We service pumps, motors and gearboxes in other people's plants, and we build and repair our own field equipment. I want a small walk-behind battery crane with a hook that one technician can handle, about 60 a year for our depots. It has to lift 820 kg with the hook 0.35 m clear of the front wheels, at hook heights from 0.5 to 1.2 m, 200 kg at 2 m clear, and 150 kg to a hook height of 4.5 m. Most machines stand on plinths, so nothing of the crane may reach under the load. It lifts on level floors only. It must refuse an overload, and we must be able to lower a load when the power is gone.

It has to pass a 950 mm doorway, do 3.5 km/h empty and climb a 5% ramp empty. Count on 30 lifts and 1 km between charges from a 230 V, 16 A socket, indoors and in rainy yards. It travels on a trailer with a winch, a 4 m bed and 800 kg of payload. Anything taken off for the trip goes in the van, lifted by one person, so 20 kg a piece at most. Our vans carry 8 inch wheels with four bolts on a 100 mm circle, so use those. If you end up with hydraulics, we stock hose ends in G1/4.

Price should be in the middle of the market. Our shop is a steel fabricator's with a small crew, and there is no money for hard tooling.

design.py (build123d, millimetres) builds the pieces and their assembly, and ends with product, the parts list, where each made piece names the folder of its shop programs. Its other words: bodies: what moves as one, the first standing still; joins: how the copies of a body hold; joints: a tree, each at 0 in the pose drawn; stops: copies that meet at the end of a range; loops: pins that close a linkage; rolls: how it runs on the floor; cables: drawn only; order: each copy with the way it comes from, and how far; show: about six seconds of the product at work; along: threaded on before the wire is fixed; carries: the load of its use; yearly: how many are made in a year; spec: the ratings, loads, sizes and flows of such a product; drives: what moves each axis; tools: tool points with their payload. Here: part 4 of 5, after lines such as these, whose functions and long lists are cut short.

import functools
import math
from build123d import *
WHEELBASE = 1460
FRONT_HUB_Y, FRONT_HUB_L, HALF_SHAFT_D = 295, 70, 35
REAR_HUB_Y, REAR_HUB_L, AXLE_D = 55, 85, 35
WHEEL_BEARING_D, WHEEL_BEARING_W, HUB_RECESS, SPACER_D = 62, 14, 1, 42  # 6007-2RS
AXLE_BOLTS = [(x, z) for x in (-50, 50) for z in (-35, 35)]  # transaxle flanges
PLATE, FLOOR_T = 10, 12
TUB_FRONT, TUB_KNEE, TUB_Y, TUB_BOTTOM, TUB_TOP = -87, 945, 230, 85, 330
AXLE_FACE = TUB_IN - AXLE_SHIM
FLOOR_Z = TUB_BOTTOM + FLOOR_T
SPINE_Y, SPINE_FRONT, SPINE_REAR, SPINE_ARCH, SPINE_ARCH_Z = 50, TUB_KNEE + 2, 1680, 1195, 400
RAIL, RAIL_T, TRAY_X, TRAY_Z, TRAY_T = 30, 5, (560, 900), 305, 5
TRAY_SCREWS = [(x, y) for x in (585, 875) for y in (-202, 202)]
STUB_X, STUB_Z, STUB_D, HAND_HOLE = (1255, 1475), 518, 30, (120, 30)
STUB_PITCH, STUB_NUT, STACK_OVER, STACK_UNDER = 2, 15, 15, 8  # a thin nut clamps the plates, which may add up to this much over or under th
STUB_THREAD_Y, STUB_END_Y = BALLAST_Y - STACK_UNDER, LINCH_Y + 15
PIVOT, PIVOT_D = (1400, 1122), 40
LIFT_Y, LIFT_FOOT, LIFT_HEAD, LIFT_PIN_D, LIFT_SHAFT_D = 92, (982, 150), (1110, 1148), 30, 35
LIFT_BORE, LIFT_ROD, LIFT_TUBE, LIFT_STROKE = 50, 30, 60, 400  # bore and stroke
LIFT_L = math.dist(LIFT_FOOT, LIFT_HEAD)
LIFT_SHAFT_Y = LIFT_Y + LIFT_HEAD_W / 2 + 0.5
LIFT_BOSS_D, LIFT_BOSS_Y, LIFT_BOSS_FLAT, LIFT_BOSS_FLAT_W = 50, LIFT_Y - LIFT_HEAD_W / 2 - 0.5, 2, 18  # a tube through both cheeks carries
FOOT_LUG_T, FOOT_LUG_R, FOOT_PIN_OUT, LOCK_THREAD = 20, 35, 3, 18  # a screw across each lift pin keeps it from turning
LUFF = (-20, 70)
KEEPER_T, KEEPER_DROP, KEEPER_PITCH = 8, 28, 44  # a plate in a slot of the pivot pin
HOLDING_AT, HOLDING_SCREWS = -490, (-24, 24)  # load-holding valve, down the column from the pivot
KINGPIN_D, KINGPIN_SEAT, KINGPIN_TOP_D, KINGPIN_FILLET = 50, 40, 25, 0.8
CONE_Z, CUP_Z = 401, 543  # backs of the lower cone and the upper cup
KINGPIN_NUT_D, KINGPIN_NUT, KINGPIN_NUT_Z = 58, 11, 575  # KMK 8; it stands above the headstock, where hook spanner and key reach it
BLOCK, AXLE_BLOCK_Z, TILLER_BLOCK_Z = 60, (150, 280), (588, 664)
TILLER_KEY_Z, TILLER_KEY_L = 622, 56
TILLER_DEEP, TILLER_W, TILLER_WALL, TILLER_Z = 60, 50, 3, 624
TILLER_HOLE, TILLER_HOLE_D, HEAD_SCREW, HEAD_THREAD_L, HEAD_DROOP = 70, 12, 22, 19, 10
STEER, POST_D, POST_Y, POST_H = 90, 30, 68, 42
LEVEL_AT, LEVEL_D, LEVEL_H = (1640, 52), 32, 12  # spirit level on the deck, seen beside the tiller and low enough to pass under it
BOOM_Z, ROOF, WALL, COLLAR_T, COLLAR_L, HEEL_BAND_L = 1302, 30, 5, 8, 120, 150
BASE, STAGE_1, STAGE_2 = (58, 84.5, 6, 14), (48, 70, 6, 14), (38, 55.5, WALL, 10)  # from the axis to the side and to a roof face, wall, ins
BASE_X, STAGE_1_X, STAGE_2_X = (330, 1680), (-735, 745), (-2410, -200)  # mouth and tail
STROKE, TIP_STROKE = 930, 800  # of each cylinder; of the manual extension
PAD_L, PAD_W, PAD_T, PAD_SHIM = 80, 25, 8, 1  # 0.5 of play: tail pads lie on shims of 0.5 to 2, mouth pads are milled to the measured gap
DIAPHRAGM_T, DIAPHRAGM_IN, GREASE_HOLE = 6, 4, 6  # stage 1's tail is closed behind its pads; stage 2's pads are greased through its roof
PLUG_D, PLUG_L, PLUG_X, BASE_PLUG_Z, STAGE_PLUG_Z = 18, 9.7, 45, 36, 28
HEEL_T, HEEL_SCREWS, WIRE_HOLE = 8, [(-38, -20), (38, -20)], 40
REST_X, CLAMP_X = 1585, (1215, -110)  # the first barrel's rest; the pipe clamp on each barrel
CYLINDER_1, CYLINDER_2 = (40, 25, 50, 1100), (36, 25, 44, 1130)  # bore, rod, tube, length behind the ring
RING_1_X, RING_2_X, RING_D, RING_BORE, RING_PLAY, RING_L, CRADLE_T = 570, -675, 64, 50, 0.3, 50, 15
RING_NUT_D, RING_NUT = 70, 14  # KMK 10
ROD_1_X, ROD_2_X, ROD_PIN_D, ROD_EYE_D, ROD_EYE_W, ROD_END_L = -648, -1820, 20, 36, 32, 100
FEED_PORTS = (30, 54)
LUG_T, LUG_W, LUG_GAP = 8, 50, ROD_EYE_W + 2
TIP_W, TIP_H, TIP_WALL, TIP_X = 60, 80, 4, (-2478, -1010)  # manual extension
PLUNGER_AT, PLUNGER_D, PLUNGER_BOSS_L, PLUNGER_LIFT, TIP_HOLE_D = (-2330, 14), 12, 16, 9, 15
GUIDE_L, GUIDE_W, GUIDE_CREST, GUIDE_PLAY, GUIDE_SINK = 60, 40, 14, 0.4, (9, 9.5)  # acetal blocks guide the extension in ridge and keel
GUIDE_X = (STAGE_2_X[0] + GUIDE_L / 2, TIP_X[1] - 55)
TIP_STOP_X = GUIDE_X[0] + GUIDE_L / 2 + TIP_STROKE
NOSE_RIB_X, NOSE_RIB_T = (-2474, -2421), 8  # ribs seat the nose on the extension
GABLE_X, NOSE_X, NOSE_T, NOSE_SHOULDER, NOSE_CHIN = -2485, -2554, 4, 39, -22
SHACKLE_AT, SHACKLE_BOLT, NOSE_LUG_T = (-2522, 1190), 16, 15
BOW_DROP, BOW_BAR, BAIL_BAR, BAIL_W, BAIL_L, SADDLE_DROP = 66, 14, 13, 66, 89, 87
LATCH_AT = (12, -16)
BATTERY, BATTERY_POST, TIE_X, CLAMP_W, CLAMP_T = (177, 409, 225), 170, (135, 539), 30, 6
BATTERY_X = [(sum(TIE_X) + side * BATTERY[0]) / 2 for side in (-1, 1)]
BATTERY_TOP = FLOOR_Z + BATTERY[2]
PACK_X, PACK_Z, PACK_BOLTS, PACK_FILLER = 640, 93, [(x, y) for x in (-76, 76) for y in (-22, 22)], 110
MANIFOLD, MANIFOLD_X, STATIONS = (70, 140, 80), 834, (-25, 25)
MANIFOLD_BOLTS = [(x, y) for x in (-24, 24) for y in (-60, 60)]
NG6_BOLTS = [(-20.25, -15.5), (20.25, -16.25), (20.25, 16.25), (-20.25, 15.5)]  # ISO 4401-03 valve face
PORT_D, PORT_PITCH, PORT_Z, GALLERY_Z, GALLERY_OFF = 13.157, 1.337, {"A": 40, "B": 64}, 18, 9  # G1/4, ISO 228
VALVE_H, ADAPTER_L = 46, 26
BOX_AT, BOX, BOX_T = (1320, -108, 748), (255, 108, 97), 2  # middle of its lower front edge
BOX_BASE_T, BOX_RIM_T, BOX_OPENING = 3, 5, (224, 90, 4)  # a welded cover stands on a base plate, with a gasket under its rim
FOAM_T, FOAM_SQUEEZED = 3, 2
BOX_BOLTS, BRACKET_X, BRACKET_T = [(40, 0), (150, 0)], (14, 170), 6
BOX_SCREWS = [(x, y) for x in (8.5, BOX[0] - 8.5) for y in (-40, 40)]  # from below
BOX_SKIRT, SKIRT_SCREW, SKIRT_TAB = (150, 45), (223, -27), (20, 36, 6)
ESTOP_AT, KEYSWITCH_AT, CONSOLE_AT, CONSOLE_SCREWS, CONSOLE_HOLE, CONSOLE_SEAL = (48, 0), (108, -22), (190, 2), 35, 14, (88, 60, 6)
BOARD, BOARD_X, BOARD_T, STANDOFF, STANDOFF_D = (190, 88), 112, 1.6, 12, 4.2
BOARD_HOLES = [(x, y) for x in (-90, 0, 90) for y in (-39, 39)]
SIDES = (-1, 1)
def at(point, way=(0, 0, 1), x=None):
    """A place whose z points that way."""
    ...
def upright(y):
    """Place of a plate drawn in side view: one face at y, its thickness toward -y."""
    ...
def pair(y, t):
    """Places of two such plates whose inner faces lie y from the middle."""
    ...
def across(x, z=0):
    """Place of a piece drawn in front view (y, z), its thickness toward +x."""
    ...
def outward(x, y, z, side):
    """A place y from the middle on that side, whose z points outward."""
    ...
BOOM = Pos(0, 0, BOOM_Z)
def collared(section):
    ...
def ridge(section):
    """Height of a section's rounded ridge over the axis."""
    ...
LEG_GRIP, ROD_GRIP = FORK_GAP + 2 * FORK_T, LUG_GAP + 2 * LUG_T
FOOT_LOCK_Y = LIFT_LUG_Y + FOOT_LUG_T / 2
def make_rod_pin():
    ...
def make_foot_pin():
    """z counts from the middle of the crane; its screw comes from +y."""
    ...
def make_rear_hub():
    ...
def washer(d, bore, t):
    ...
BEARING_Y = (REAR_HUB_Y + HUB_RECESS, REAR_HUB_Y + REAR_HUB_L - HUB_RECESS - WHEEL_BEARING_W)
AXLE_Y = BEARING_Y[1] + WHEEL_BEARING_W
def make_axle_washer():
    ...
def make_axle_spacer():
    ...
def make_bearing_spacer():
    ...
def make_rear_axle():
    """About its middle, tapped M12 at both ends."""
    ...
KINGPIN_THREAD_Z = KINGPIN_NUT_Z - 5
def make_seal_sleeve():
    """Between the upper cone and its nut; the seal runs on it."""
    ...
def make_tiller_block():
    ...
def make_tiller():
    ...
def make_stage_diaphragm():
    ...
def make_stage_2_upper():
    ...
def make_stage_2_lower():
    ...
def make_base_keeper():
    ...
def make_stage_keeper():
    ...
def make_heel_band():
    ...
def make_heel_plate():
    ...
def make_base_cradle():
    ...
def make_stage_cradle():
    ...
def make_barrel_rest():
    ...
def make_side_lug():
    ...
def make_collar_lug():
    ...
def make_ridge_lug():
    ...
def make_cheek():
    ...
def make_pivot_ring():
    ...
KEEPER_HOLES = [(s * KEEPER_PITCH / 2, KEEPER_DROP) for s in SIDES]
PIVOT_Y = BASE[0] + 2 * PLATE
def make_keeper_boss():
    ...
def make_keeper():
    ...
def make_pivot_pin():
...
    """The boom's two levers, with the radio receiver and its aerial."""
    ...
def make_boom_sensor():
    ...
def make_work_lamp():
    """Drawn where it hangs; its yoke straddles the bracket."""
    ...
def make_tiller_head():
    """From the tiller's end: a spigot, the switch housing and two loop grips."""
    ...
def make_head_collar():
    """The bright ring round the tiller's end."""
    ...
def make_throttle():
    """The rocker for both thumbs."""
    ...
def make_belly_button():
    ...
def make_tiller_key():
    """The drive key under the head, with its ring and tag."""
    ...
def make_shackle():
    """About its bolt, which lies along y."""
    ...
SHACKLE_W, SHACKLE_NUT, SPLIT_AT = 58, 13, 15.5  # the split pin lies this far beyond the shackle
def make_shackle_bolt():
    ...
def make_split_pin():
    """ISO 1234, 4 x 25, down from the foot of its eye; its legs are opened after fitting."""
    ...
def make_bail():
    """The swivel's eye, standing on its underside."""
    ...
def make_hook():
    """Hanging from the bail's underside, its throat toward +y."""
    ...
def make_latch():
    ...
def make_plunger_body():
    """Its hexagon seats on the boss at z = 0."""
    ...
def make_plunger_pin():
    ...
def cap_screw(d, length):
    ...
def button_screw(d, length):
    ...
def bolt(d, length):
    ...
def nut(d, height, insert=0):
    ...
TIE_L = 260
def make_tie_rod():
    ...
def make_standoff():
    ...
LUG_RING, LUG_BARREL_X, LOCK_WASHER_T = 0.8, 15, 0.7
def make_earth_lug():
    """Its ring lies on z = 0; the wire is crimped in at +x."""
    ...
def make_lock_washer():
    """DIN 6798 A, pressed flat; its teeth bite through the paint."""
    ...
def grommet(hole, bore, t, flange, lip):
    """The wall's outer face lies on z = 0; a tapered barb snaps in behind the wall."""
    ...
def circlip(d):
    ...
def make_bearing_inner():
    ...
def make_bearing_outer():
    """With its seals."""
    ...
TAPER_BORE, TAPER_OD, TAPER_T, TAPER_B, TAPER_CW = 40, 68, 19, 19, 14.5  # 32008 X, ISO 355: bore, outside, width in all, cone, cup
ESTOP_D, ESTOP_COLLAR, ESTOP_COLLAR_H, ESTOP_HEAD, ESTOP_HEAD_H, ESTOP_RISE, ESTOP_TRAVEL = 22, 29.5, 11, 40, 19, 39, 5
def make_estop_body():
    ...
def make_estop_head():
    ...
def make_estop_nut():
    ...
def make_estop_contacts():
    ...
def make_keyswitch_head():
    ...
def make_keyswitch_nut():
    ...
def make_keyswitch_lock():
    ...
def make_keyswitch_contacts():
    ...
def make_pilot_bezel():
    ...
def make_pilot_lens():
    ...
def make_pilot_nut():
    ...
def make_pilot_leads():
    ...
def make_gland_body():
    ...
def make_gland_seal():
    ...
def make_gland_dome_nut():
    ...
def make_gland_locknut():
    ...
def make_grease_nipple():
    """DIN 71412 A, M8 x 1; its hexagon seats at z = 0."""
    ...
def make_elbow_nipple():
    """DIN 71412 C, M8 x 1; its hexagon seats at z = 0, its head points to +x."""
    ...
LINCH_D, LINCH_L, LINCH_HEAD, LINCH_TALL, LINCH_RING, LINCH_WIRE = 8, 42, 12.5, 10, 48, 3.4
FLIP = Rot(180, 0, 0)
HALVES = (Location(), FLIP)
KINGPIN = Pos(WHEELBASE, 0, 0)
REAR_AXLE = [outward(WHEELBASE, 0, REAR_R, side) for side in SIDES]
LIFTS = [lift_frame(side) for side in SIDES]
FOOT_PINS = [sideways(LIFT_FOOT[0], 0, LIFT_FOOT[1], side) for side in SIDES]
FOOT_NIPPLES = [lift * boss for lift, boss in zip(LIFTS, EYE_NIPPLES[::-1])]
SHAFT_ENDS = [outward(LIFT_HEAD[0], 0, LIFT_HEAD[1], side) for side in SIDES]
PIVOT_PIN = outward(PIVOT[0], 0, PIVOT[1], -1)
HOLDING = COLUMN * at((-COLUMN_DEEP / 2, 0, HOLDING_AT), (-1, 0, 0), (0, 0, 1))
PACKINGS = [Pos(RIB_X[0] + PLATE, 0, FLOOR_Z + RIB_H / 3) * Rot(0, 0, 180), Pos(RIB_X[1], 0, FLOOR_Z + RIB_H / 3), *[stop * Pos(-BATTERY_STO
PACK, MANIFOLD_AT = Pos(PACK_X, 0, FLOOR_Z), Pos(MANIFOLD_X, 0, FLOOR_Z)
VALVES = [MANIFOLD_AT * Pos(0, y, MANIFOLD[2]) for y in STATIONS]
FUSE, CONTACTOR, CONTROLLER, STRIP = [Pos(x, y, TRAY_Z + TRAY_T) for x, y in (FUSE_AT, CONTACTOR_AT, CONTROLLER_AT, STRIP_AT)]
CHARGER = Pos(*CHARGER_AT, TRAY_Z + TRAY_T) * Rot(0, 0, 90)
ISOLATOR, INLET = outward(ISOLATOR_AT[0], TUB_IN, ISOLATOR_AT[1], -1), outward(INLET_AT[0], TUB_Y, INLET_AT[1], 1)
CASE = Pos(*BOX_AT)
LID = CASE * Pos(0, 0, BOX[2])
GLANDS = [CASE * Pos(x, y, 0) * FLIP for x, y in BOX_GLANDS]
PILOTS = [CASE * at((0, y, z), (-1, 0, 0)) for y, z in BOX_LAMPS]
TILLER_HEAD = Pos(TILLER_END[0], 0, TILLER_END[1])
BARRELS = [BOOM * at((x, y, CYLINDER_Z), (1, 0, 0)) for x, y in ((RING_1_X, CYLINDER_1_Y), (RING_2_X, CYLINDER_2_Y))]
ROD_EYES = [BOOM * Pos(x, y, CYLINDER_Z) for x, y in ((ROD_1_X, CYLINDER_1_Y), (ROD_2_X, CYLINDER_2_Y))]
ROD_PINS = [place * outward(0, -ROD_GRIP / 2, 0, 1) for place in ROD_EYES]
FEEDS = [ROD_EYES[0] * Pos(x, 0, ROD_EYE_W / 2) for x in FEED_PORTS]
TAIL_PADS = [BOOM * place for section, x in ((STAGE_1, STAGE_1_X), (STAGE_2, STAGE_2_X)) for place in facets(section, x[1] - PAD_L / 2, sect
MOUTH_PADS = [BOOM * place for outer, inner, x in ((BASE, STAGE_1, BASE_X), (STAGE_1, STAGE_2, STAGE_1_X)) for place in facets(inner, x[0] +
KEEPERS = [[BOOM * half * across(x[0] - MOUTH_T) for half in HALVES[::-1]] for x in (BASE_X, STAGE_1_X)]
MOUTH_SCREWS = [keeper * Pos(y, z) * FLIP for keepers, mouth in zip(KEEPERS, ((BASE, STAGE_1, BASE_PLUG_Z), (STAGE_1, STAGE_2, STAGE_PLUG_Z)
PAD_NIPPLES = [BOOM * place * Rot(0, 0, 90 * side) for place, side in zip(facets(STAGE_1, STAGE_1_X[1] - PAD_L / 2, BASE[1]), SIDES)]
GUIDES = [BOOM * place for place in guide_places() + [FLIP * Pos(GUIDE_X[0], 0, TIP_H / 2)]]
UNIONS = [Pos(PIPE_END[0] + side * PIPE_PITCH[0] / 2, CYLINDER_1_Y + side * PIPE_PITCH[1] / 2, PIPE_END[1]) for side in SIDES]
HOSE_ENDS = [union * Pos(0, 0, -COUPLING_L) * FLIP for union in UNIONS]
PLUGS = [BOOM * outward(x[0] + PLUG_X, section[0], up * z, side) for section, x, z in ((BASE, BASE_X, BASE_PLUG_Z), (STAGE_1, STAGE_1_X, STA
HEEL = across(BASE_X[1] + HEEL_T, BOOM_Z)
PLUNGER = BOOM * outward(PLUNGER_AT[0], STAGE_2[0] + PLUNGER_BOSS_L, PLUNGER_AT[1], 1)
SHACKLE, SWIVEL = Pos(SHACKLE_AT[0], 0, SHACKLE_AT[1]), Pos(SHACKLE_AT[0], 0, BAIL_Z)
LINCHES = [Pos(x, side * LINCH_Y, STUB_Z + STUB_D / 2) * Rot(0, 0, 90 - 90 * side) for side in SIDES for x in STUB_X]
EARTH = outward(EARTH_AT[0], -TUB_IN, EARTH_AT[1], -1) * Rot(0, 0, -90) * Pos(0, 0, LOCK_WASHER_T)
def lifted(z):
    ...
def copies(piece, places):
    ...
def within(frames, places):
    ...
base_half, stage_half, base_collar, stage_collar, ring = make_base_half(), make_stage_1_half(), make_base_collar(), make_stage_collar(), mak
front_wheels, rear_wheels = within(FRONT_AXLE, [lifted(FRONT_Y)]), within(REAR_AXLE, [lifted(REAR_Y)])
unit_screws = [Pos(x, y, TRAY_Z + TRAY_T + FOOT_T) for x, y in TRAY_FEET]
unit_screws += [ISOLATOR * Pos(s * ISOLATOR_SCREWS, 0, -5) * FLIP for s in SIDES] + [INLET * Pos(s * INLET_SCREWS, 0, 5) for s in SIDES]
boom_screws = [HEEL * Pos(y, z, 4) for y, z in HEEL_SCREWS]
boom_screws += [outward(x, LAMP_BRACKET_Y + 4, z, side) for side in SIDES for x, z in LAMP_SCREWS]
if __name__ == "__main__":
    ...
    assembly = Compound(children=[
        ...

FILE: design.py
        KINGPIN * lifted(KINGPIN_NUT_Z) * slotted_nut(KINGPIN_NUT_D, KINGPIN_SEAT, KINGPIN_NUT),  # Kingpin nut-1
        KINGPIN * lifted(CUP_Z + TAPER_T) * make_seal_sleeve(),  # Seal sleeve-1
        KINGPIN * at((KINGPIN_TOP_D / 2 - 4, 0, TILLER_KEY_Z), (1, 0, 0), (0, 0, 1)) * parallel_key(8, 7, TILLER_KEY_L),  # Tiller key-1
        KINGPIN * lifted(TILLER_BLOCK_Z[0]) * make_tiller_block(),  # Tiller block-1
        KINGPIN * Pos(BLOCK / 2, 0, TILLER_Z) * make_tiller(),  # Tiller-1
        KINGPIN * Pos(BLOCK / 2 + TILLER_HOLE, 0, TILLER_Z + TILLER_DEEP / 2) * grommet(TILLER_HOLE_D, 8, TILLER_WALL, 16, 2),  # Tiller grommet-1
        TILLER_HEAD * make_tiller_head(),  # Tiller head-1
        TILLER_HEAD * make_head_collar(),  # Head collar-1
        TILLER_HEAD * make_throttle(),  # Throttle-1
        TILLER_HEAD * make_belly_button(),  # Belly button-1
        TILLER_HEAD * make_tiller_key(),  # Drive key-1
        *copies(button_screw(8, 20), [TILLER_HEAD * outward(-HEAD_SCREW, TILLER_W / 2, 0, side) for side in SIDES]),  # Head screw
        REAR_AXLE[0] * make_rear_axle(),  # Rear axle-1
        *copies(make_axle_spacer(), within(REAR_AXLE, [lifted(BLOCK / 2)])),  # Axle spacer
        *copies(make_bearing_spacer(), within(REAR_AXLE, [lifted(BEARING_Y[0] + WHEEL_BEARING_W)])),  # Bearing spacer
        *copies(make_bearing_inner(), within(REAR_AXLE, [lifted(y) for y in BEARING_Y])),  # Bearing inner ring
        *copies(make_bearing_outer(), within(REAR_AXLE, [lifted(y) for y in BEARING_Y])),  # Bearing outer ring
        *copies(make_axle_washer(), within(REAR_AXLE, [lifted(AXLE_Y)])),  # Axle washer
        *copies(make_rear_hub(), within(REAR_AXLE, [lifted(REAR_HUB_Y)])),  # Rear hub
        *copies(make_rear_rim(), rear_wheels),  # Rear rim
        *copies(make_rear_tyre(), rear_wheels),  # Rear tyre
        *copies(make_lift_barrel(), LIFTS),  # Lift barrel
        *copies(make_lift_rod(), LIFTS),  # Lift rod
        *copies(make_lift_rod_end(), LIFTS),  # Lift rod end
        *copies(make_foot_pin(), FOOT_PINS),  # Foot pin
        *copies(cap_screw(8, 35), within(FOOT_PINS, [at((0, FOOT_LUG_R, FOOT_LOCK_Y), (0, 1, 0))])),  # Foot pin screw
        HOLDING * make_holding_valve(),  # Holding valve-1
        *copies(cap_screw(6, 50), [HOLDING * Pos(0, y, HOLDING_H) for y in HOLDING_SCREWS]),  # Holding screw
        *copies(make_battery(), [Pos(x, 0, FLOOR_Z) for x in BATTERY_X]),  # Battery
        *copies(make_battery_packing(), PACKINGS),  # Battery packing
        *copies(make_tie_rod(), [Pos(x, 0, TUB_BOTTOM + 1 + TIE_L) for x in TIE_X]),  # Tie rod
        Pos(sum(TIE_X) / 2, 0, BATTERY_TOP) * make_battery_clamp(),  # Battery clamp-1
        *copies(nut(8, 6.8, 2.7), [Pos(x, 0, BATTERY_TOP + CLAMP_T) for x in TIE_X]),  # Clamp nut
        PACK * make_power_pack(),  # Power pack-1
        PACK * make_oil_tank(),  # Oil tank-1
        *copies(cap_screw(8, 20), [PACK * Pos(x, y, PACK_FOOT) for x, y in PACK_BOLTS]),  # Pack screw
        MANIFOLD_AT * make_manifold(),  # Manifold-1
        *copies(cap_screw(8, 90), [MANIFOLD_AT * Pos(x, y, MANIFOLD[2]) for x, y in MANIFOLD_BOLTS]),  # Manifold screw
        *copies(make_solenoid_valve(), VALVES),  # Solenoid valve
        *copies(cap_screw(5, 55), within(VALVES, [Pos(u, v, VALVE_H) for u, v in NG6_BOLTS])),  # Valve screw
        *copies(make_hose_adapter(), within([MANIFOLD_AT], manifold_ports()) + FEEDS + HOSE_ENDS),  # Hose adapter
        lifted(TRAY_Z) * make_tray(),  # Tray-1
        *copies(button_screw(5, 10), [Pos(x, y, TRAY_Z + TRAY_T) for x, y in TRAY_SCREWS]),  # Tray screw
        FUSE * make_fuse_holder(),  # Fuse holder-1
        CONTACTOR * make_contactor(),  # Contactor-1
        CONTROLLER * make_controller(),  # Traction controller-1
        CHARGER * make_charger(),  # Charger-1
        STRIP * make_terminal_strip(),  # Terminal strip-1
        ISOLATOR * make_main_switch(),  # Main switch-1
        ISOLATOR * make_main_key(),  # Main key-1
        INLET * make_mains_inlet(),  # Mains inlet-1
        EARTH * lifted(-LOCK_WASHER_T) * make_lock_washer(),  # Earth lock washer-1
        EARTH * make_earth_lug(),  # Earth lug-1
        EARTH * lifted(LUG_RING) * washer(12, 6.4, 1.6),  # Earth washer-1
        EARTH * lifted(LUG_RING + 1.6) * bolt(6, 10),  # Earth screw-1
        *copies(button_screw(5, 10), unit_screws + boom_screws),  # Unit screw
        CASE * make_box_base(),  # Box base-1
        CASE * upright(BOX_T + SKIRT_TAB[2] - BOX[1] / 2) * make_skirt_tab(),  # Skirt tab-1
        *copies(button_screw(6, 8), [CASE * Pos(x, y, BOX_BASE_T) for x, y in BOX_BOLTS]),  # Box screw
        CASE * lifted(BOX_BASE_T) * make_box_gasket(),  # Box gasket-1
        CASE * make_box_lid(),  # Box lid-1
        CASE * across(0) * make_box_front(),  # Box front-1
        CASE * across(BOX[0] - BOX_T) * make_box_back(),  # Box back-1
        CASE * lifted(BOX_BASE_T + FOAM_SQUEEZED) * make_box_rim(),  # Box rim-1
        *copies(make_standoff(), [CASE * Pos(BOARD_X + x, y, 0) for x, y in BOARD_HOLES]),  # Standoff
        CASE * Pos(BOARD_X, 0, STANDOFF) * make_limiter_board(),  # Limiter board-1
        *copies(button_screw(3, 6), [CASE * Pos(BOARD_X + x, y, STANDOFF + BOARD_T) for x, y in BOARD_HOLES]),  # Board screw
        *copies(button_screw(4, 10), [CASE * Pos(x, y) * FLIP for x, y in BOX_SCREWS]),  # Lid screw
        CASE * outward(SKIRT_SCREW[0], BOX[1] / 2, SKIRT_SCREW[1], -1) * button_screw(4, 8),  # Skirt screw-1
        *copies(button_screw(4, 10), [LID * Pos(CONSOLE_AT[0] + s * CONSOLE_SCREWS, CONSOLE_AT[1], -BOX_T) * FLIP for s in SIDES]),  # Console screw
        LID * Pos(*CONSOLE_AT) * make_console_gasket(),  # Console gasket-1
        LID * Pos(*CONSOLE_AT) * make_console(),  # Boom console-1
        LID * Pos(*ESTOP_AT) * make_estop_body(),  # Emergency stop body-1
        LID * Pos(*ESTOP_AT) * make_estop_head(),  # Emergency stop head-1
        LID * Pos(*ESTOP_AT) * make_estop_nut(),  # Emergency stop nut-1
        LID * Pos(*ESTOP_AT) * make_estop_contacts(),  # Emergency stop contacts-1
        LID * Pos(*KEYSWITCH_AT) * make_keyswitch_head(),  # Key switch head-1
        LID * Pos(*KEYSWITCH_AT) * make_keyswitch_lock(),  # Key switch lock-1
        LID * Pos(*KEYSWITCH_AT) * make_keyswitch_nut(),  # Key switch nut-1
        LID * Pos(*KEYSWITCH_AT) * make_keyswitch_contacts(),  # Key switch contacts-1
        *copies(make_pilot_bezel(), PILOTS),  # Pilot lamp bezel
        *copies(make_pilot_lens(), PILOTS),  # Pilot lamp lens
        *copies(make_pilot_nut(), PILOTS),  # Pilot lamp nut
        *copies(make_pilot_leads(), PILOTS),  # Pilot lamp leads
        *copies(make_gland_body(), GLANDS),  # Gland body
        *copies(make_gland_seal(), GLANDS),  # Gland seal
        *copies(make_gland_dome_nut(), GLANDS),  # Gland dome nut
        *copies(make_gland_locknut(), within(GLANDS, [lifted(BOX_T - BOX_BASE_T)])),  # Gland locknut
        *copies(base_half, within([BOOM * Pos(BASE_X[0], 0, 0)], HALVES)),  # Base half
        *copies(base_collar, within([BOOM * Pos(BASE_X[0], 0, 0)], HALVES)),  # Base collar
        *copies(make_heel_band(), within([BOOM * Pos(BASE_X[1] - HEEL_BAND_L, 0, 0)], HALVES)),  # Heel band
        HEEL * lifted(-HEEL_T) * make_heel_plate(),  # Heel plate-1
        *copies(make_cheek(), pair(BASE[0], PLATE)),  # Cheek
        PIVOT_PIN * lifted(PIVOT_Y - PLATE) * make_pivot_ring(),  # Pivot ring-1
        PIVOT_PIN * lifted(-PIVOT_Y) * make_keeper_boss(),  # Keeper boss-1
        PIVOT_PIN * make_pivot_pin(),  # Pivot pin-1
        *copies(make_grease_nipple(), [PIVOT_PIN * lifted(PIVOT_Y), *within(SHAFT_ENDS, [lifted(LIFT_SHAFT_END)]), *FOOT_NIPPLES]),  # Grease nipple
        *copies(make_elbow_nipple(), PAD_NIPPLES),  # Elbow nipple
        PIVOT_PIN * lifted(-PIVOT_Y - KEEPER_T) * make_keeper(),  # Keeper-1
        *copies(bolt(8, 16), [PIVOT_PIN * Pos(x, z, -PIVOT_Y - KEEPER_T) * FLIP for x, z in KEEPER_HOLES]),  # Keeper bolt
        SHAFT_ENDS[1] * make_lift_boss(),  # Lift boss-1
        SHAFT_ENDS[1] * make_lift_shaft(),  # Lift shaft-1
        SHAFT_ENDS[1] * at((0, LIFT_BOSS_D / 2 - LIFT_BOSS_FLAT, 0), (0, 1, 0)) * cap_screw(8, 20),  # Shaft screw-1
        *copies(circlip(LIFT_SHAFT_D), within(SHAFT_ENDS, [lifted(LIFT_SHAFT_Y + 0.05)])),  # Shaft circlip
        Location() * make_lamp_bracket(),  # Lamp bracket-1
        Location() * make_work_lamp(),  # Work lamp-1
        HEEL * Pos(0, HEEL_SCREWS[0][1], 0) * make_boom_sensor(),  # Boom sensor-1
        across(REST_X, BOOM_Z) * make_barrel_rest(),  # Barrel rest-1
        *copies(make_base_cradle(), [across(RING_1_X - x, BOOM_Z) for x in (RING_L - 2, CRADLE_T + 2)]),  # Base cradle
        BARRELS[0] * lifted(-RING_L) * ring,  # Base ring-1
        BARRELS[0] * telescope_barrel(CYLINDER_1, CLAMP_X[0] - RING_1_X, [(0, 8)], 3),  # First barrel-1
        *copies(make_pipe_coupling(), UNIONS),  # Pipe coupling
        BARRELS[0] * telescope_rod(CYLINDER_1, RING_1_X - ROD_1_X),  # First rod-1
        ROD_EYES[0] * Rot(0, 90, 0) * rod_end(CYLINDER_1, FEED_PORTS[1] + 14, FEED_PORTS),  # First rod end-1
        *copies(slotted_nut(RING_NUT_D, RING_BORE, RING_NUT), within(BARRELS, [lifted(-RING_L - RING_NUT)])),  # Ring nut
        *copies(stage_half, within([BOOM * Pos(STAGE_1_X[0], 0, 0)], HALVES)),  # Stage 1 half
        *copies(stage_collar, within([BOOM * Pos(STAGE_1_X[0], 0, 0)], HALVES)),  # Stage collar
        across(STAGE_1_X[1] - DIAPHRAGM_IN - DIAPHRAGM_T, BOOM_Z) * make_stage_diaphragm(),  # Stage diaphragm-1
        *copies(make_stage_cradle(), [across(RING_2_X - x, BOOM_Z) for x in (RING_L - 2, CRADLE_T + 2)]),  # Stage cradle
        BARRELS[1] * lifted(-RING_L) * ring,  # Stage ring-1
        BARRELS[1] * telescope_barrel(CYLINDER_2, CLAMP_X[1] - RING_2_X, [(0, 8), (FEED_Y, 6)]),  # Second barrel-1
        BARRELS[1] * telescope_rod(CYLINDER_2, RING_2_X - ROD_2_X),  # Second rod-1
        ROD_EYES[1] * Rot(0, 90, 0) * rod_end(CYLINDER_2, 55),  # Second rod end-1
        *copies(make_side_lug(), [ROD_EYES[0] * upright(-LUG_GAP / 2), ROD_EYES[1] * upright(ROD_GRIP / 2)]),  # Side lug
        ROD_EYES[0] * upright(ROD_GRIP / 2) * make_collar_lug(),  # Collar lug-1
        ROD_EYES[1] * upright(-LUG_GAP / 2) * make_ridge_lug(),  # Ridge lug-1
        *copies(make_rod_pin(), ROD_PINS),  # Rod pin
        BOOM * Pos(STAGE_2_X[0], 0, 0) * make_stage_2_upper(),  # Stage 2 upper-1
        BOOM * Pos(STAGE_2_X[0], 0, 0) * FLIP * make_stage_2_lower(),  # Stage 2 lower-1
        *copies(make_tail_pad(), TAIL_PADS),  # Tail pad
        *copies(make_pad_shim(), within(TAIL_PADS, [lifted(-PAD_SHIM)])),  # Pad shim
        *copies(make_mouth_pad(), MOUTH_PADS),  # Mouth pad
        *copies(make_base_keeper(), KEEPERS[0]),  # Base keeper
        *copies(make_stage_keeper(), KEEPERS[1]),  # Stage keeper
        *copies(button_screw(5, 16), MOUTH_SCREWS),  # Mouth screw
        *copies(make_side_plug(), within(PLUGS, [lifted(-PLUG_L)])),  # Side plug
        *copies(bolt(12, 16), within(PLUGS, [lifted(16)])),  # Side bolt
        *copies(nut(12, 6), within(PLUGS, [lifted(COLLAR_T)])),  # Side nut
        PLUNGER * lifted(-PLUNGER_BOSS_L) * make_plunger_boss(),  # Plunger boss-1
        PLUNGER * make_plunger_body(),  # Plunger body-1
        PLUNGER * make_plunger_pin(),  # Plunger pin-1
        BOOM * Pos(GUIDE_X[0], 0, -ridge(STAGE_2)) * FLIP * button_screw(8, 16),  # Keel stop-1
        BOOM * make_extension(),  # Extension-1
        *copies(make_guide_block(), GUIDES),  # Guide block
        *copies(cap_screw(5, 10), within(GUIDES[:3], [lifted(GUIDE_H - GUIDE_SINK[1])])),  # Guide screw
        *copies(make_nose_rib(), [BOOM * half * across(x, TIP_H / 2) for half in HALVES for x in NOSE_RIB_X]),  # Nose rib
        BOOM * Pos(TIP_STOP_X, 0, -TIP_H / 2) * FLIP * make_extension_stop(),  # Extension stop-1
        BOOM * Pos(GABLE_X + NOSE_T, 0, 0) * make_nose_upper(),  # Nose upper-1
        BOOM * Pos(NOSE_X + NOSE_T, 0, 0) * FLIP * make_nose_lower(),  # Nose lower-1
        BOOM * make_nose_cap(),  # Nose cap-1
        *copies(make_nose_cheek(), within([BOOM], pair(STAGE_2[0], WALL))),  # Nose cheek
        SHACKLE * upright(NOSE_LUG_T / 2) * make_nose_lug(),  # Nose lug-1
        SHACKLE * make_shackle(),  # Shackle-1
        SHACKLE * outward(0, SHACKLE_W / 2, 0, 1) * make_shackle_bolt(),  # Shackle bolt-1
        SHACKLE * outward(0, SHACKLE_W / 2, 0, -1) * nut(SHACKLE_BOLT, SHACKLE_NUT),  # Shackle nut-1
        SHACKLE * Pos(0, -SHACKLE_W / 2 - SPLIT_AT, SHACKLE_BOLT / 2) * make_split_pin(),  # Split pin-1
        SWIVEL * make_bail(),  # Swivel bail-1
        SWIVEL * make_hook(),  # Hook-1
        SWIVEL * make_latch(),  # Hook latch-1
    ])


# ================================================================ the product
ORANGE, BLACK, ZINC = "#f57c00 paint", "black paint", "zinc steel"
S355, S235, PIN_STEEL, ACETAL = "structural steel S355", "mild steel S235", "alloy steel 42CrMo4", "acetal (POM)"  # the 42CrMo4 bar is bought quenched and tempered


def made(material, finish, *names):
    return {name: {"folder": name.lower().replace(" ", "_"), "material": material, "finish": finish} for name in names}


def bought(name, material, finish, grams, *threads):
    return {"bought": name, "material": material, "finish": finish, "grams": grams, **({"threads": list(threads)} if threads else {})}


def thread(d, pitch, start, end, male=False):
    return {"male": male, "d": d, "pitch": pitch, "from": list(start), "to": list(end)}


def c(name, *numbers):
    """Copies of a piece by their numbers."""
    return [f"{name}-{n}" for n in numbers or (1,)]


def each(name, last, first=1):
    return c(name, *range(first, last + 1))


def ones(*names):
    return [f"{name}-1" for name in names]


def spot(place, *point):
    """Where a point of a placed piece lies."""
    return [round(v, 2) for v in (place * Pos(*(point or (0, 0, 0)))).position]


def way(place, *direction):
    """Where a direction of a placed piece points; its z, if none is given."""
    return [round(v, 5) for v in (place * Pos(*(direction or (0, 0, 1)))).position - place.position]


def put(names, direction, travel):
    return {"put": names, "from": list(direction), "travel": travel}


def put_each(names, places, travel, *direction):
    """One step a copy, each along its own place's z."""
    return [put([name], way(place, *direction), travel) for name, place in zip(names, places)]


def both_sides(name, travel, count=1, first=1):
    """The left copies from the left, then the right ones from the right."""
    return [put(each(name, first + (k + 1) * count - 1, first + k * count), (0, side, 0), travel) for k, side in enumerate(SIDES)]


def welds(*pairs):
    return [[a, b, "weld"] for firsts, seconds in pairs for a in firsts for b in seconds]


TOP, UNDER, FRONT, REAR, LEFT, RIGHT = (0, 0, 1), (0, 0, -1), (-1, 0, 0), (1, 0, 0), (0, -1, 0), (0, 1, 0)
TRANSAXLE = "transaxle: DC motor 24 V 1200 W, differential, 50:1 oil-bath gears and spring-applied brake"
LIFT_CYLINDER = "hydraulic cylinder 50/30 x 400, 180 bar, bushed eyes for a 30 mm foot pin and a 35 mm head pin, with hose-burst valve"
FIRST_CYLINDER = "hydraulic cylinder 40/25 x 930, 180 bar, head mounting, feed-through rod, with holding valve and 110 bar relief valve from push to pull side"
SECOND_CYLINDER = "hydraulic cylinder 36/25 x 930, 180 bar, head mounting, with holding valve"
POWER_PACK = "hydraulic power pack 24 V 2000 W, 2.7 cm3, 180 bar relief, dump valve, return filter, motor speed controller, 5 l tank"
FRONT_WHEEL, REAR_WHEEL = "wheel with foam-filled turf tyre 16 x 6.50-8, 4 x 100", "wheel with foam-filled turf tyre 15 x 6.00-8, 4 x 100"
TILLER_UNIT = "tiller head 24 V with throttles, horn button, belly button, key switch and battery gauge"
SHACKLE_UNIT, HOOK_UNIT = "bow shackle 2 t with 16 mm bolt, nut and split pin, galvanised", "swivel hook 1.5 t with safety latch, forged"
KINGPIN_BEARING, WHEEL_BEARING = "taper roller bearing 32008 X, 40 x 68 x 19", "sealed ball bearing 6007-2RS, 35 x 62 x 14"
LINCH_UNIT = "linch pin 8 x 42, shaft up to 32, DIN 11023"
ESTOP_UNIT, KEYSWITCH_UNIT = "emergency stop button 22 mm, 40 mm head, twist release, 2 NC", "panel key switch 22 mm, 2 positions, maintained, 1 NO"
PILOT_UNIT, GLAND_UNIT = "panel indicator lamp 16 mm, LED, 24 V DC, red", "cable gland M16 x 1.5, cable 4.5 to 10 mm, nylon, IP68"
MAIN_SWITCH, PLUNGER_UNIT = "battery main switch 24 V 250 A with removable key", "index plunger M20 x 1.5, 12 mm pin, sprung, with knob"
LIFT_THREAD = [(0, 0, LIFT_L - LIFT_SHANK + z) for z in (0, 40)]
HEAD_THREAD = thread(RING_BORE, 1.5, (0, 0, -RING_L - RING_NUT - 2), (0, 0, -RING_L + 3), True)

pieces = {
    **made(S355, ORANGE, "Floor", "Left side", "Right side", "Front panel", "Front lip", "Lashing eye", "Spine", "Bulkhead", "Cylinder lug", "Spine web", "Steering plate", "Tail plate", "Deck",
           "Battery rib", "Battery stop", "Tray rail", "Column", "Column cap", "Pivot boss", "Headstock", "Steering post", "Upper fork", "Lower fork", "Fork web", "Leg post", "Guard stay", "Guard web",
           "Base half", "Heel plate", "Cheek", "Pivot ring", "Keeper boss", "Lift boss", "Base cradle", "Base ring", "Barrel rest"),
    **made(S235, ORANGE, "Box bracket", "Mudguard", "Base collar", "Heel band", "Lamp bracket"),
    **made(S355, BLACK, "Stage 1 half", "Stage diaphragm", "Base keeper", "Stage keeper", "Stage cradle", "Side lug", "Collar lug", "Ridge lug", "Stage 2 upper", "Stage 2 lower", "Plunger boss", "Extension",
           "Extension stop", "Nose rib", "Nose upper", "Nose lower", "Nose cheek", "Nose lug", "Tiller block", "Axle block", "Stage ring"),
    **made(S235, BLACK, "Stage collar", "Nose cap", "Tiller", "Box base", "Skirt tab", "Box lid", "Box front", "Box back", "Box rim"),
    **made(PIN_STEEL, BLACK, "Kingpin"),

    **made(S355, ZINC, "Ballast stub", "Leg", "Leg cap", "Roller axle", "Front hub", "Rear hub", "End washer", "Axle washer", "Axle spacer", "Bearing spacer", "Seal sleeve", "Keeper"),
    **made(S235, ZINC, "Ballast plate", "Battery clamp", "Tray", "Axle shim", "Pad shim", "Guard spacer"),
    **made(PIN_STEEL, ZINC, "Pivot pin", "Lift shaft", "Foot pin", "Rod pin", "Leg pin", "Rear axle"),
    **made(ACETAL, "black plastic", "Roller", "Tail pad", "Mouth pad", "Side plug", "Guide block"),
    **made("foam", "black rubber", "Box gasket", "Console gasket"),  # closed-cell EPDM
    **made("phosphor bronze", "bronze", "Pivot bush"),
    **made("aluminium 6061-T6", "aluminium", "Manifold"),
    **made("ASA", "#f57c00 plastic", "Hood"),
    **made("FR4", "green", "Limiter board"),
    "Transaxle": bought(TRANSAXLE, "aluminium", "dark grey paint", 31000, *[thread(12, 1.75, (x, s * AXLE_FACE, z), (x, s * (AXLE_FACE - AXLE_FLANGE), z)) for s in SIDES for x, z in AXLE_BOLTS]),
    "Half shaft": bought(TRANSAXLE, "steel", "bright steel", 2000, thread(12, 1.75, (0, 0, FRONT_HUB_Y + FRONT_HUB_L - 1), (0, 0, FRONT_HUB_Y + FRONT_HUB_L - 27))),
    "Front rim": bought(FRONT_WHEEL, "steel", "silver paint", 3400), "Front tyre": bought(FRONT_WHEEL, "rubber", "black rubber", 14500),
    "Rear rim": bought(REAR_WHEEL, "steel", "silver paint", 3000), "Rear tyre": bought(REAR_WHEEL, "rubber", "black rubber", 10500),
    "Lift barrel": bought(LIFT_CYLINDER, "steel", BLACK, 5400, *[thread(8, 1, spot(boss), spot(boss, 0, 0, -7)) for boss in EYE_NIPPLES]),
    "Lift rod": bought(LIFT_CYLINDER, "steel, hard chromed", "chrome", 3300, thread(LIFT_ROD, 2, *LIFT_THREAD, True)),
    "Lift rod end": bought(LIFT_CYLINDER, "steel", BLACK, 2900, thread(LIFT_ROD, 2, *LIFT_THREAD)),
    "First barrel": bought(FIRST_CYLINDER, "steel", BLACK, 8800, HEAD_THREAD), "First rod": bought(FIRST_CYLINDER, "steel, hard chromed", "chrome", 3900),
    "First rod end": bought(FIRST_CYLINDER, "steel", BLACK, 600, *[thread(PORT_D, PORT_PITCH, (-ROD_EYE_W / 2, 0, z), (14 - ROD_EYE_W / 2, 0, z)) for z in FEED_PORTS]),
    "Second barrel": bought(SECOND_CYLINDER, "steel", BLACK, 6600, HEAD_THREAD), "Second rod": bought(SECOND_CYLINDER, "steel, hard chromed", "chrome", 4400),
    "Second rod end": bought(SECOND_CYLINDER, "steel", BLACK, 600),
    "Ring nut": bought("slotted lock nut KMK 10, M50 x 1.5, with locking insert", "steel", "bright steel", 180, thread(RING_BORE, 1.5, (0, 0, 0), (0, 0, RING_NUT))),
    "Kingpin nut": bought("slotted lock nut KMK 8, M40 x 1.5, with locking insert", "steel", "bright steel", 110, thread(KINGPIN_SEAT, 1.5, (0, 0, 0), (0, 0, KINGPIN_NUT))),
    "Stub nut": bought("thin hexagon nut ISO8675 M30 x 2, zinc steel", "steel", ZINC, 125, thread(STUB_D, STUB_PITCH, (0, 0, 0), (0, 0, STUB_NUT))),
    "Power pack": bought(POWER_PACK, "steel", "aluminium", 16000), "Oil tank": bought(POWER_PACK, "steel", BLACK, 6000),
    "Solenoid valve": bought("proportional 4/3 solenoid valve NG6, 8 l/min, ISO 4401-03, at rest P shut and A and B to tank, two coils 24 V 30 W, with O-rings", "cast iron", "dark grey paint", 1900),
    "Holding valve": bought("double counterbalance valve G1/4 with manual lowering valve and two twin-channel pressure transmitters 250 bar, 0.5 to 4.5 V", "steel", ZINC, 1900),
    "Hose adapter": bought("hydraulic hose end G1/4 with seal, 250 bar", "steel", ZINC, 45, thread(PORT_D, PORT_PITCH, (0, 0, 0), (0, 0, -11), True)),
    "Pipe coupling": bought("straight coupling from 8 mm pipe to female G1/4, cutting ring ISO 8434-1, 250 bar", "steel", ZINC, 50, thread(PORT_D, PORT_PITCH, (0, 0, -COUPLING_L), (0, 0, COUPLING_PORT - COUPLING_L))),
    "Battery": bought("sealed lead-acid battery 12 V 120 Ah", "PP", "dark grey plastic", 36000),
    "Battery packing": bought("self-adhesive EPDM foam strip 30 x 5, 300 long", "foam", "black rubber", 7),
    "Fuse holder": bought("fuse holder 24 V with fuses 150 A, 30 A and 15 A", "PA6", "black plastic", 250),
    "Contactor": bought("main contactor 24 V 200 A, coil 12 W", "steel", "black plastic", 650),
    "Traction controller": bought("traction motor controller 24 V 130 A with brake output", "aluminium", "aluminium", 900),
    "Charger": bought("sealed battery charger 230 V to 24 V 20 A, fused, double insulated, with drive-inhibit contact", "aluminium", "blue paint", 2300),
    "Terminal strip": bought("junction block, 40 terminals, 24 V 30 A", "PA6", "grey plastic", 300),
    "Main switch": bought(MAIN_SWITCH, "PA6", "black plastic", 260), "Main key": bought(MAIN_SWITCH, "PA6", "black plastic", 15),
    "Mains inlet": bought("three-pole CEE panel inlet 230 V 16 A", "PA6", "blue plastic", 110),
    "Boom console": bought("two-lever control station 24 V, IP65, with radio receiver, its stop relay and its hand transmitter", "PA6", "#202638 plastic", 700, *[thread(4, 0.7, (s * CONSOLE_SCREWS, 0, 0), (s * CONSOLE_SCREWS, 0, 10)) for s in SIDES]),
    "Boom sensor": bought("twin-channel draw-wire length sensor 4 m with inclinometer, 0.5 to 4.5 V", "aluminium", "black plastic", 350),
    "Work lamp": bought("LED work lamp 24 V 20 W with warning horn, on a yoke", "aluminium", "black plastic", 1300),
    "Spirit level": bought(f"circular spirit level {LEVEL_D} x {LEVEL_H}, flat base for gluing", "pc", "#9ccc65 plastic", 12),
    "Tiller head": bought(TILLER_UNIT, "PA6", "black plastic", 1500, *[thread(8, 1.25, (-HEAD_SCREW, s * (TILLER_W / 2 - TILLER_WALL), 0), (-HEAD_SCREW, s * (TILLER_W / 2 - TILLER_WALL - HEAD_THREAD_L), 0)) for s in SIDES]),
    "Head collar": bought(TILLER_UNIT, "aluminium", "aluminium", 15),
    "Throttle": bought(TILLER_UNIT, "PA6", "#ffb000 plastic", 60), "Belly button": bought(TILLER_UNIT, "PA6", "red plastic", 50), "Drive key": bought(TILLER_UNIT, "steel", "black plastic", 30),
    "Shackle": bought(SHACKLE_UNIT, "steel", ZINC, 420),
    "Shackle bolt": bought(SHACKLE_UNIT, "steel", "blue paint", 150, thread(SHACKLE_BOLT, 2, (0, 0, -SHACKLE_W + 2), (0, 0, -SHACKLE_W - SPLIT_AT - 5), True)),
    "Shackle nut": bought(SHACKLE_UNIT, "steel", ZINC, 30, thread(SHACKLE_BOLT, 2, (0, 0, 0), (0, 0, SHACKLE_NUT))),
    "Split pin": {**bought(SHACKLE_UNIT, "mild steel", ZINC, 2), "set": True},
    "Swivel bail": bought(HOOK_UNIT, "steel", "red paint", 320), "Hook": bought(HOOK_UNIT, "steel", "red paint", 520), "Hook latch": bought(HOOK_UNIT, "steel", ZINC, 15),
    "Locking pin": bought("stainless quick-release pin with locking balls and T grip, 12 mm, 90 mm of grip", "stainless steel 304", "black plastic", 110),
    "Earth lug": bought("crimp ring lug for the earth wire, M6, 2.5 mm2", "copper, tinned", "tin", 1.1),
    "Earth lock washer": bought("serrated lock washer DIN 6798 A 6.4", "spring steel", ZINC, 0.33),
    "Column grommet": {**bought("push-in cable bushing, rubber, hole 50, bore 42, wall 6", "rubber", "black rubber", 11), "flexible": True},
    "Tiller grommet": {**bought("push-in cable bushing, rubber, hole 12, bore 8, wall 3", "rubber", "black rubber", 0.7), "flexible": True},
    "Plunger body": bought(PLUNGER_UNIT, "steel", "blackened steel", 45, thread(20, 1.5, (0, 0, 0), (0, 0, 1 - PLUNGER_BOSS_L), True)), "Plunger pin": bought(PLUNGER_UNIT, "steel", "black plastic", 50),
    "Kingpin cup": bought(KINGPIN_BEARING, "bearing steel 100Cr6", "ground steel", 90), "Kingpin cone": bought(KINGPIN_BEARING, "bearing steel 100Cr6", "ground steel", 180),
    "Kingpin seal": bought("rotary shaft seal 50 x 68 x 8, type A, nbr", "rubber", "black rubber", 28),
    "Bearing inner ring": bought(WHEEL_BEARING, "bearing steel 100Cr6", "ground steel", 60), "Bearing outer ring": bought(WHEEL_BEARING, "bearing steel 100Cr6", "ground steel", 100),
    "Linch pin": bought(LINCH_UNIT, "mild steel", ZINC, 24), "Linch ring": bought(LINCH_UNIT, "spring steel", ZINC, 10),
    "Small circlip": {**bought("shaft circlip DIN 471 20 x 1.2, groove 19 x 1.3", "spring steel", "blackened spring steel", 1.3), "flexible": True},
    "Large circlip": {**bought("shaft circlip DIN 471 30 x 1.5, groove 28.6 x 1.6", "spring steel", "blackened spring steel", 3.2), "flexible": True},
    "Shaft circlip": {**bought("shaft circlip DIN 471 35 x 1.5, groove 33 x 1.6", "spring steel", "blackened spring steel", 4), "flexible": True},
    "Hub key": bought("parallel key DIN6885 A 10 x 8 x 50, steel C45", "steel C45", "bright steel", 30),
    "Tiller key": bought(f"parallel key DIN6885 A 8 x 7 x {TILLER_KEY_L}, steel C45", "steel C45", "bright steel", 24),
    "Grease nipple": bought("grease nipple M8x1, DIN 71412 A, straight", ZINC, ZINC, 4.4, thread(8, 1, (0, 0, -5.5), (0, 0, 0), True)),
    "Elbow nipple": bought("grease nipple M8x1, DIN 71412 C, 90 degrees", ZINC, ZINC, 9.1, thread(8, 1, (0, 0, -5.5), (0, 0, 0), True)),
    "Stub washer": bought("plain washer ISO7089 M30, 56 x 4, zinc steel", "steel", ZINC, 54),
    "Hood washer": bought("large or penny washer ISO7093 M6, 18 x 1.6, zinc steel", "steel", ZINC, 2.8),
    "Emergency stop body": bought(ESTOP_UNIT, "pa6", "black plastic", 14, thread(22, 1.5, (0, 0, -13), (0, 0, -0.5), True)), "Emergency stop head": bought(ESTOP_UNIT, "pa6", "red plastic", 14),
    "Emergency stop nut": bought(ESTOP_UNIT, "pa6", "grey plastic", 4, thread(22, 1.5, (0, 0, -8), (0, 0, -2))), "Emergency stop contacts": bought(ESTOP_UNIT, "pa6", "grey plastic", 28),
    "Key switch head": bought(KEYSWITCH_UNIT, "pa6", "black plastic", 12, thread(22, 1.5, (0, 0, -2), (0, 0, -16), True)), "Key switch lock": bought(KEYSWITCH_UNIT, "zinc alloy", "chrome", 24),
    "Key switch nut": bought(KEYSWITCH_UNIT, "pa6", "grey plastic", 2.5, thread(22, 1.5, (0, 0, -2), (0, 0, -7))), "Key switch contacts": bought(KEYSWITCH_UNIT, "pa6", "grey plastic", 20),
    "Pilot lamp bezel": bought(PILOT_UNIT, "brass, nickel-plated", "nickel", 22, thread(16, 1, (0, 0, 0), (0, 0, -24), True)), "Pilot lamp lens": bought(PILOT_UNIT, "pc", "red plastic", 0.4),
    "Pilot lamp nut": bought(PILOT_UNIT, "brass, nickel-plated", "nickel", 2.4, thread(16, 1, (0, 0, -2), (0, 0, -4.5))), "Pilot lamp leads": bought(PILOT_UNIT, "copper in pvc", "black plastic", 0.6),
    "Gland body": bought(GLAND_UNIT, "pa6", "black plastic", 3.3, thread(16, 1.5, (0, 0, 1), (0, 0, -7), True)), "Gland seal": bought(GLAND_UNIT, "rubber", "black", 1),
    "Gland dome nut": bought(GLAND_UNIT, "pa6", "black plastic", 2.1), "Gland locknut": bought(GLAND_UNIT, "pa6", "black plastic", 1.3, thread(16, 1.5, (0, 0, -2), (0, 0, -7))),
    # screws without a lock nut go in with medium thread locker; the earth screw goes in dry
    **{name: {"bought": size} for name, size in {
        "Axle bolt": f"ISO4017 M12x{AXLE_BOLT_L}", "End bolt": "ISO4017 M12x25", "Wheel bolt": "ISO4017 M12x16", "Side bolt": "ISO4017 M12x16", "Keeper bolt": "ISO4017 M8x16", "Side nut": "ISO4035 M12",
        "Hood screw": "ISO7380 M6x16", "Tray screw": "ISO7380 M5x10", "Unit screw": "ISO7380 M5x10", "Mouth screw": "ISO7380 M5x16", "Lid screw": "ISO7380 M4x10", "Board screw": "ISO7380 M3x6",
        "Box screw": "ISO7380 M6x8", "Console screw": "ISO7380 M4x10", "Skirt screw": "ISO7380 M4x8", "Earth screw": "ISO4017 M6x10", "Earth washer": "ISO7089 M6",
        "Head screw": "ISO7380 M8x20", "Holding screw": "ISO4762 M6x50", "Pack screw": "ISO4762 M8x20", "Manifold screw": "ISO4762 M8x90", "Valve screw": "ISO4762 M5x55",
        "Foot pin screw": "ISO4762 M8x35", "Shaft screw": "ISO4762 M8x20", "Guide screw": "ISO4762 M5x10", "Keel stop": "ISO7380 M8x16", "Clamp nut": "ISO7040 M8",
        "Tie rod": f"ROD M8x{TIE_L}", "Standoff": f"STANDOFF M3x{STANDOFF}"}.items()},
}
pieces["Kingpin"]["threads"] = [thread(KINGPIN_SEAT, 1.5, (0, 0, KINGPIN_THREAD_Z), (0, 0, TILLER_BLOCK_Z[0]), True)]
pieces["Ballast stub"]["threads"] = [thread(STUB_D, STUB_PITCH, (0, 0, STUB_THREAD_Y - SPINE_Y), (0, 0, STUB_END_Y - SPINE_Y), True)]
pieces["Floor"]["threads"] = [thread(8, 1.25, (x, 0, FLOOR_T), (x, 0, 0)) for x in TIE_X]
for name, section, z in (("Base collar", BASE, BASE_PLUG_Z), ("Stage collar", STAGE_1, STAGE_PLUG_Z)):
    pieces[name]["threads"] = [thread(12, 1.75, (PLUG_X, side * collared(section)[0], z), (PLUG_X, side * section[0], z)) for side in SIDES]
for name, size, reach in (("First", CYLINDER_1, RING_1_X - ROD_1_X), ("Second", CYLINDER_2, RING_2_X - ROD_2_X)):
    pieces[f"{name} rod"]["threads"] = [thread(size[1], 1.5, (0, 0, ROD_END_L - reach - 25), (0, 0, ROD_END_L - reach), True)]
    pieces[f"{name} rod end"].setdefault("threads", []).append(thread(size[1], 1.5, (0, 0, ROD_END_L), (0, 0, ROD_END_L - 25)))

bodies = {"chassis": ones("Floor")}
for n, hand in ((1, "left"), (2, "right")):
    bodies |= {
        f"{hand} front wheel": [f"{name}-{n}" for name in ("Half shaft", "Hub key", "Front hub", "End washer", "Front rim", "Front tyre", "End bolt")] + each("Wheel bolt", 4 * n, 4 * n - 3),
        f"{hand} rear wheel": [f"{name}-{n}" for name in ("Rear hub", "Rear rim", "Rear tyre")] + c("Bearing outer ring", 2 * n - 1, 2 * n) + each("Wheel bolt", 4 * n + 8, 4 * n + 5),
        f"{hand} leg": c("Leg", n) + c("Leg cap", n) + c("Roller axle", n) + c("Large circlip", n),
        f"{hand} roller": c("Roller", n), f"{hand} leg lock": c("Locking pin", n),
        f"{hand} lift barrel": c("Lift barrel", n) + c("Grease nipple", n + 3), f"{hand} lift rod": c("Lift rod", n) + c("Lift rod end", n)}
bodies |= {
    "steering": ones("Kingpin", "Axle block", "Kingpin nut", "Seal sleeve", "Tiller key", "Tiller block", "Tiller", "Tiller grommet", "Tiller head", "Head collar", "Throttle", "Belly button", "Drive key", "Rear axle") + c("End washer", 3)
    + each("Kingpin cone", 2) + each("Head screw", 2) + each("Axle spacer", 2) + each("Bearing spacer", 2) + each("Bearing inner ring", 4) + each("Axle washer", 2) + c("End bolt", 3, 4, 5),
    "base boom": ones("Heel plate", "Pivot ring", "Keeper boss", "Pivot pin", "Keeper", "Lift boss", "Lift shaft", "Shaft screw", "Lamp bracket", "Work lamp", "Boom sensor", "Barrel rest", "Base ring", "First barrel", "Ring nut")
    + [copy for name in ("Base half", "Base collar", "Base keeper", "Heel band", "Cheek", "Keeper bolt", "Base cradle", "Shaft circlip", "Elbow nipple", "Pipe coupling") for copy in each(name, 2)]
    + c("Hose adapter", 9, 10) + each("Grease nipple", 3) + each("Unit screw", 20, 15) + each("Mouth screw", 12) + [copy for name in ("Mouth pad", "Side plug", "Side bolt", "Side nut") for copy in each(name, 4)],
    "stage 1": ones("Stage ring", "Stage diaphragm", "Second barrel", "First rod", "First rod end", "Side lug", "Collar lug", "Rod pin") + c("Ring nut", 2) + c("Small circlip", 3) + c("Hose adapter", 7, 8)
    + [copy for name in ("Stage 1 half", "Stage collar", "Stage keeper", "Stage cradle") for copy in each(name, 2)] + each("Tail pad", 4) + each("Pad shim", 4) + each("Mouth screw", 24, 13)
    + [copy for name in ("Mouth pad", "Side plug", "Side bolt", "Side nut") for copy in each(name, 8, 5)],
    "stage 2": ones("Stage 2 upper", "Stage 2 lower", "Second rod", "Second rod end", "Ridge lug", "Plunger boss", "Plunger body", "Keel stop")
    + c("Side lug", 2) + c("Rod pin", 2) + c("Small circlip", 4) + c("Guide block", 4) + each("Tail pad", 8, 5) + each("Pad shim", 8, 5),
    "plunger": ones("Plunger pin"),
    "extension": ones("Extension", "Extension stop", "Nose upper", "Nose lower", "Nose cap", "Nose lug") + each("Nose cheek", 2) + each("Nose rib", 4) + each("Guide block", 3) + each("Guide screw", 3),
    "shackle": ones("Shackle", "Shackle bolt", "Shackle nut", "Split pin"), "bail": ones("Swivel bail"), "hook": ones("Hook"), "latch": ones("Hook latch"),
    "stop button": ones("Emergency stop head"), "switch key": ones("Key switch lock"), "main key": ones("Main key"), **{f"linch ring {n}": c("Linch ring", n) for n in range(1, 5)}}

# MAG fillet welds, and butt welds along the seams of the boom's halves
SPINES, TUB_SIDES = each("Spine", 2), ones("Left side", "Right side")
joins = welds(
    (ones("Floor"), SPINES + TUB_SIDES + ones("Front panel", "Bulkhead", "Spine web") + each("Cylinder lug", 2) + each("Battery rib", 2)),
    (ones("Bulkhead"), SPINES + TUB_SIDES + each("Cylinder lug", 2)),
    (SPINES, ones("Spine web", "Steering plate", "Tail plate", "Deck", "Column")), (TUB_SIDES, ones("Front panel") + each("Battery rib", 2)),
    (ones("Front panel"), ones("Front lip") + each("Lashing eye", 2)), (ones("Headstock"), ones("Deck", "Steering plate")),
    (ones("Deck"), ones("Column") + each("Steering post", 2) + each("Ballast stub", 4)), (ones("Column"), ones("Column cap", "Pivot boss", "Box bracket")),
    *[seam for n in (1, 2) for seam in (
        (TUB_SIDES[n - 1:n], c("Spine", n) + c("Battery stop", n) + c("Tray rail", n) + c("Upper fork", n) + c("Lower fork", n) + c("Fork web", n)),
        (c("Leg post", 2 * n - 1, 2 * n) + c("Fork web", n), c("Upper fork", n) + c("Lower fork", n)), (c("Leg cap", n), c("Leg", n) + c("Roller axle", n)), (c("Mudguard", n), c("Guard web", n)),
        (c("Base half", n), c("Base collar", n) + c("Heel band", n) + ones("Heel plate") + each("Cheek", 2)), (c("Stage 1 half", n), c("Stage collar", n) + ones("Stage diaphragm")),
        (c("Base cradle", n), ones("Base half", "Base ring")), (c("Stage cradle", n), ones("Stage collar", "Stage ring")), (c("Nose cheek", n), ones("Nose upper", "Nose lower", "Nose cap")))],
    *[(c(name, 1), c(name, 2)) for name in ("Base half", "Base collar", "Heel band", "Stage 1 half", "Stage collar")],
    (c("Cheek", 1), ones("Pivot ring")), (c("Cheek", 2), ones("Keeper boss")), (each("Cheek", 2), ones("Lift boss")), (c("Base half", 2), ones("Lamp bracket")), (ones("Heel band"), ones("Barrel rest")),
    (ones("Stage collar"), ones("Side lug", "Collar lug")), (ones("Box lid"), ones("Box front", "Box back")), (ones("Box rim"), ones("Box lid", "Box front", "Box back")), (ones("Box base"), ones("Skirt tab")),
    (c("Nose rib", 1, 2), ones("Extension", "Nose upper")), (c("Nose rib", 3, 4), ones("Extension", "Nose lower")),
    (ones("Stage 2 upper"), ones("Stage 2 lower", "Ridge lug", "Plunger boss") + c("Side lug", 2)), (ones("Nose upper", "Nose lower"), ones("Nose cap")),
    (ones("Nose lower"), ones("Nose upper", "Nose lug")), (ones("Extension"), ones("Extension stop")), (ones("Kingpin"), ones("Axle block")), (ones("Tiller"), ones("Tiller block")))
joins += [[a, b, "press"] for firsts, b in (
    (each("Pivot bush", 2), "Pivot boss-1"), (each("Kingpin cup", 2) + each("Kingpin seal", 2), "Headstock-1"), (each("Kingpin cone", 2), "Kingpin-1"), (each("Standoff", 6), "Box base-1"),
    (c("Bearing outer ring", 1, 2), "Rear hub-1"), (c("Bearing outer ring", 3, 4), "Rear hub-2")) for a in firsts]
joins += [[a, b, "glue"] for a, b in zip(each("Battery packing", 4), each("Battery rib", 2) + each("Battery stop", 2))]
joins += [ones("Spirit level", "Deck") + ["glue"]]
joins += [ones("Tiller grommet", "Tiller") + ["snap"], *[[ring, "Column-1", "snap"] for ring in each("Column grommet", 2)]]
# as sold, the lock's wafers keep the drive key, the contact block is clipped on, and a band clamps the tank on its spigot
joins += [ones("Drive key", "Tiller head") + ["snap"], ones("Key switch contacts", "Key switch head") + ["press"], ones("Oil tank", "Power pack") + ["press"]]
# as sold, lens and leads are potted in the bezel
joins += [[a, f"Pilot lamp bezel-{n}", "glue"] for n in (1, 2) for a in c("Pilot lamp lens", n) + c("Pilot lamp leads", n)]

LATCH_SWING = -30
joints = [
    {"name": "steer", "type": "hinge", "on": "chassis", "moves": "steering", "at": [WHEELBASE, 0, CUP_Z], "axis": TOP, "range": [-STEER, STEER], "holds_by": "hand"},
    {"name": "luff", "type": "hinge", "on": "chassis", "moves": "base boom", "at": [PIVOT[0], 0, PIVOT[1]], "axis": RIGHT, "range": LUFF},
    {"name": "telescope 1", "type": "slide", "on": "base boom", "moves": "stage 1", "at": [BASE_X[0], 0, BOOM_Z], "axis": FRONT, "range": [-STROKE, 0]},
    {"name": "telescope 2", "type": "slide", "on": "stage 1", "moves": "stage 2", "at": [STAGE_1_X[0], 0, BOOM_Z], "axis": FRONT, "range": [-STROKE, 0]},
    {"name": "plunger", "type": "slide", "on": "stage 2", "moves": "plunger", "at": spot(PLUNGER), "axis": RIGHT, "range": [0, PLUNGER_LIFT], "holds_by": ones("Plunger body", "Plunger pin")},
    {"name": "extension", "type": "slide", "on": "stage 2", "moves": "extension", "at": [STAGE_2_X[0], 0, BOOM_Z], "axis": FRONT, "range": [0, TIP_STROKE],
     "after": {"plunger": PLUNGER_LIFT}, "holds_by": ones("Plunger pin", "Extension")},
    {"name": "shackle", "type": "hinge", "on": "extension", "moves": "shackle", "at": spot(SHACKLE), "axis": RIGHT, "range": [-LUFF[1], -LUFF[0]], "slack": True},
    {"name": "bail", "type": "hinge", "on": "shackle", "moves": "bail", "at": spot(SHACKLE, 0, 0, BAIL_BAR / 2 - BOW_DROP), "axis": REAR, "range": [-20, 20], "slack": True},
    {"name": "swivel", "type": "hinge", "on": "bail", "moves": "hook", "at": spot(SWIVEL, 0, 0, 10), "axis": TOP},
    # a torsion spring inside the bought hook shuts the latch
    {"name": "latch", "type": "hinge", "on": "hook", "moves": "latch", "at": spot(SWIVEL, 0, *LATCH_AT), "axis": REAR, "range": [LATCH_SWING, 0], "holds_by": ones("Hook", "Hook latch")},
    {"name": "emergency stop", "type": "slide", "on": "chassis", "moves": "stop button", "at": spot(LID, *ESTOP_AT, ESTOP_COLLAR_H), "axis": UNDER, "range": [0, ESTOP_TRAVEL],
     "holds_by": ones("Emergency stop body", "Emergency stop head")},
    {"name": "key switch", "type": "hinge", "on": "chassis", "moves": "switch key", "at": spot(LID, *KEYSWITCH_AT, 5), "axis": TOP, "range": [-90, 0], "holds_by": ones("Key switch head", "Key switch lock")},
    {"name": "main switch", "type": "hinge", "on": "chassis", "moves": "main key", "at": spot(ISOLATOR, 0, 0, PLATE), "axis": LEFT, "range": [0, 90], "holds_by": ones("Main switch", "Main key")}]
joints += [{"name": f"linch ring {n}", "type": "hinge", "on": "chassis", "moves": f"linch ring {n}", "at": spot(place, 0, 0, LINCH_TALL / 2), "axis": way(place, 1, 0, 0), "range": [0, 160],
            "holds_by": c("Linch pin", n) + c("Linch ring", n)} for n, place in enumerate(LINCHES, 1)]
stops = [
    {"joint": "steer", "at": -STEER, "between": ["Tiller-1", "Steering post-1"]}, {"joint": "steer", "at": STEER, "between": ["Tiller-1", "Steering post-2"]},
    *[{"joint": joint, "at": end, "between": ones(f"{name} rod", f"{name} barrel")} for joint, name in (("telescope 1", "First"), ("telescope 2", "Second")) for end in (-STROKE, 0)],
    {"joint": "extension", "at": 0, "between": ones("Nose upper", "Stage 2 upper")}, {"joint": "extension", "at": TIP_STROKE, "between": ones("Extension stop") + c("Guide block", 4)}]
loops = []
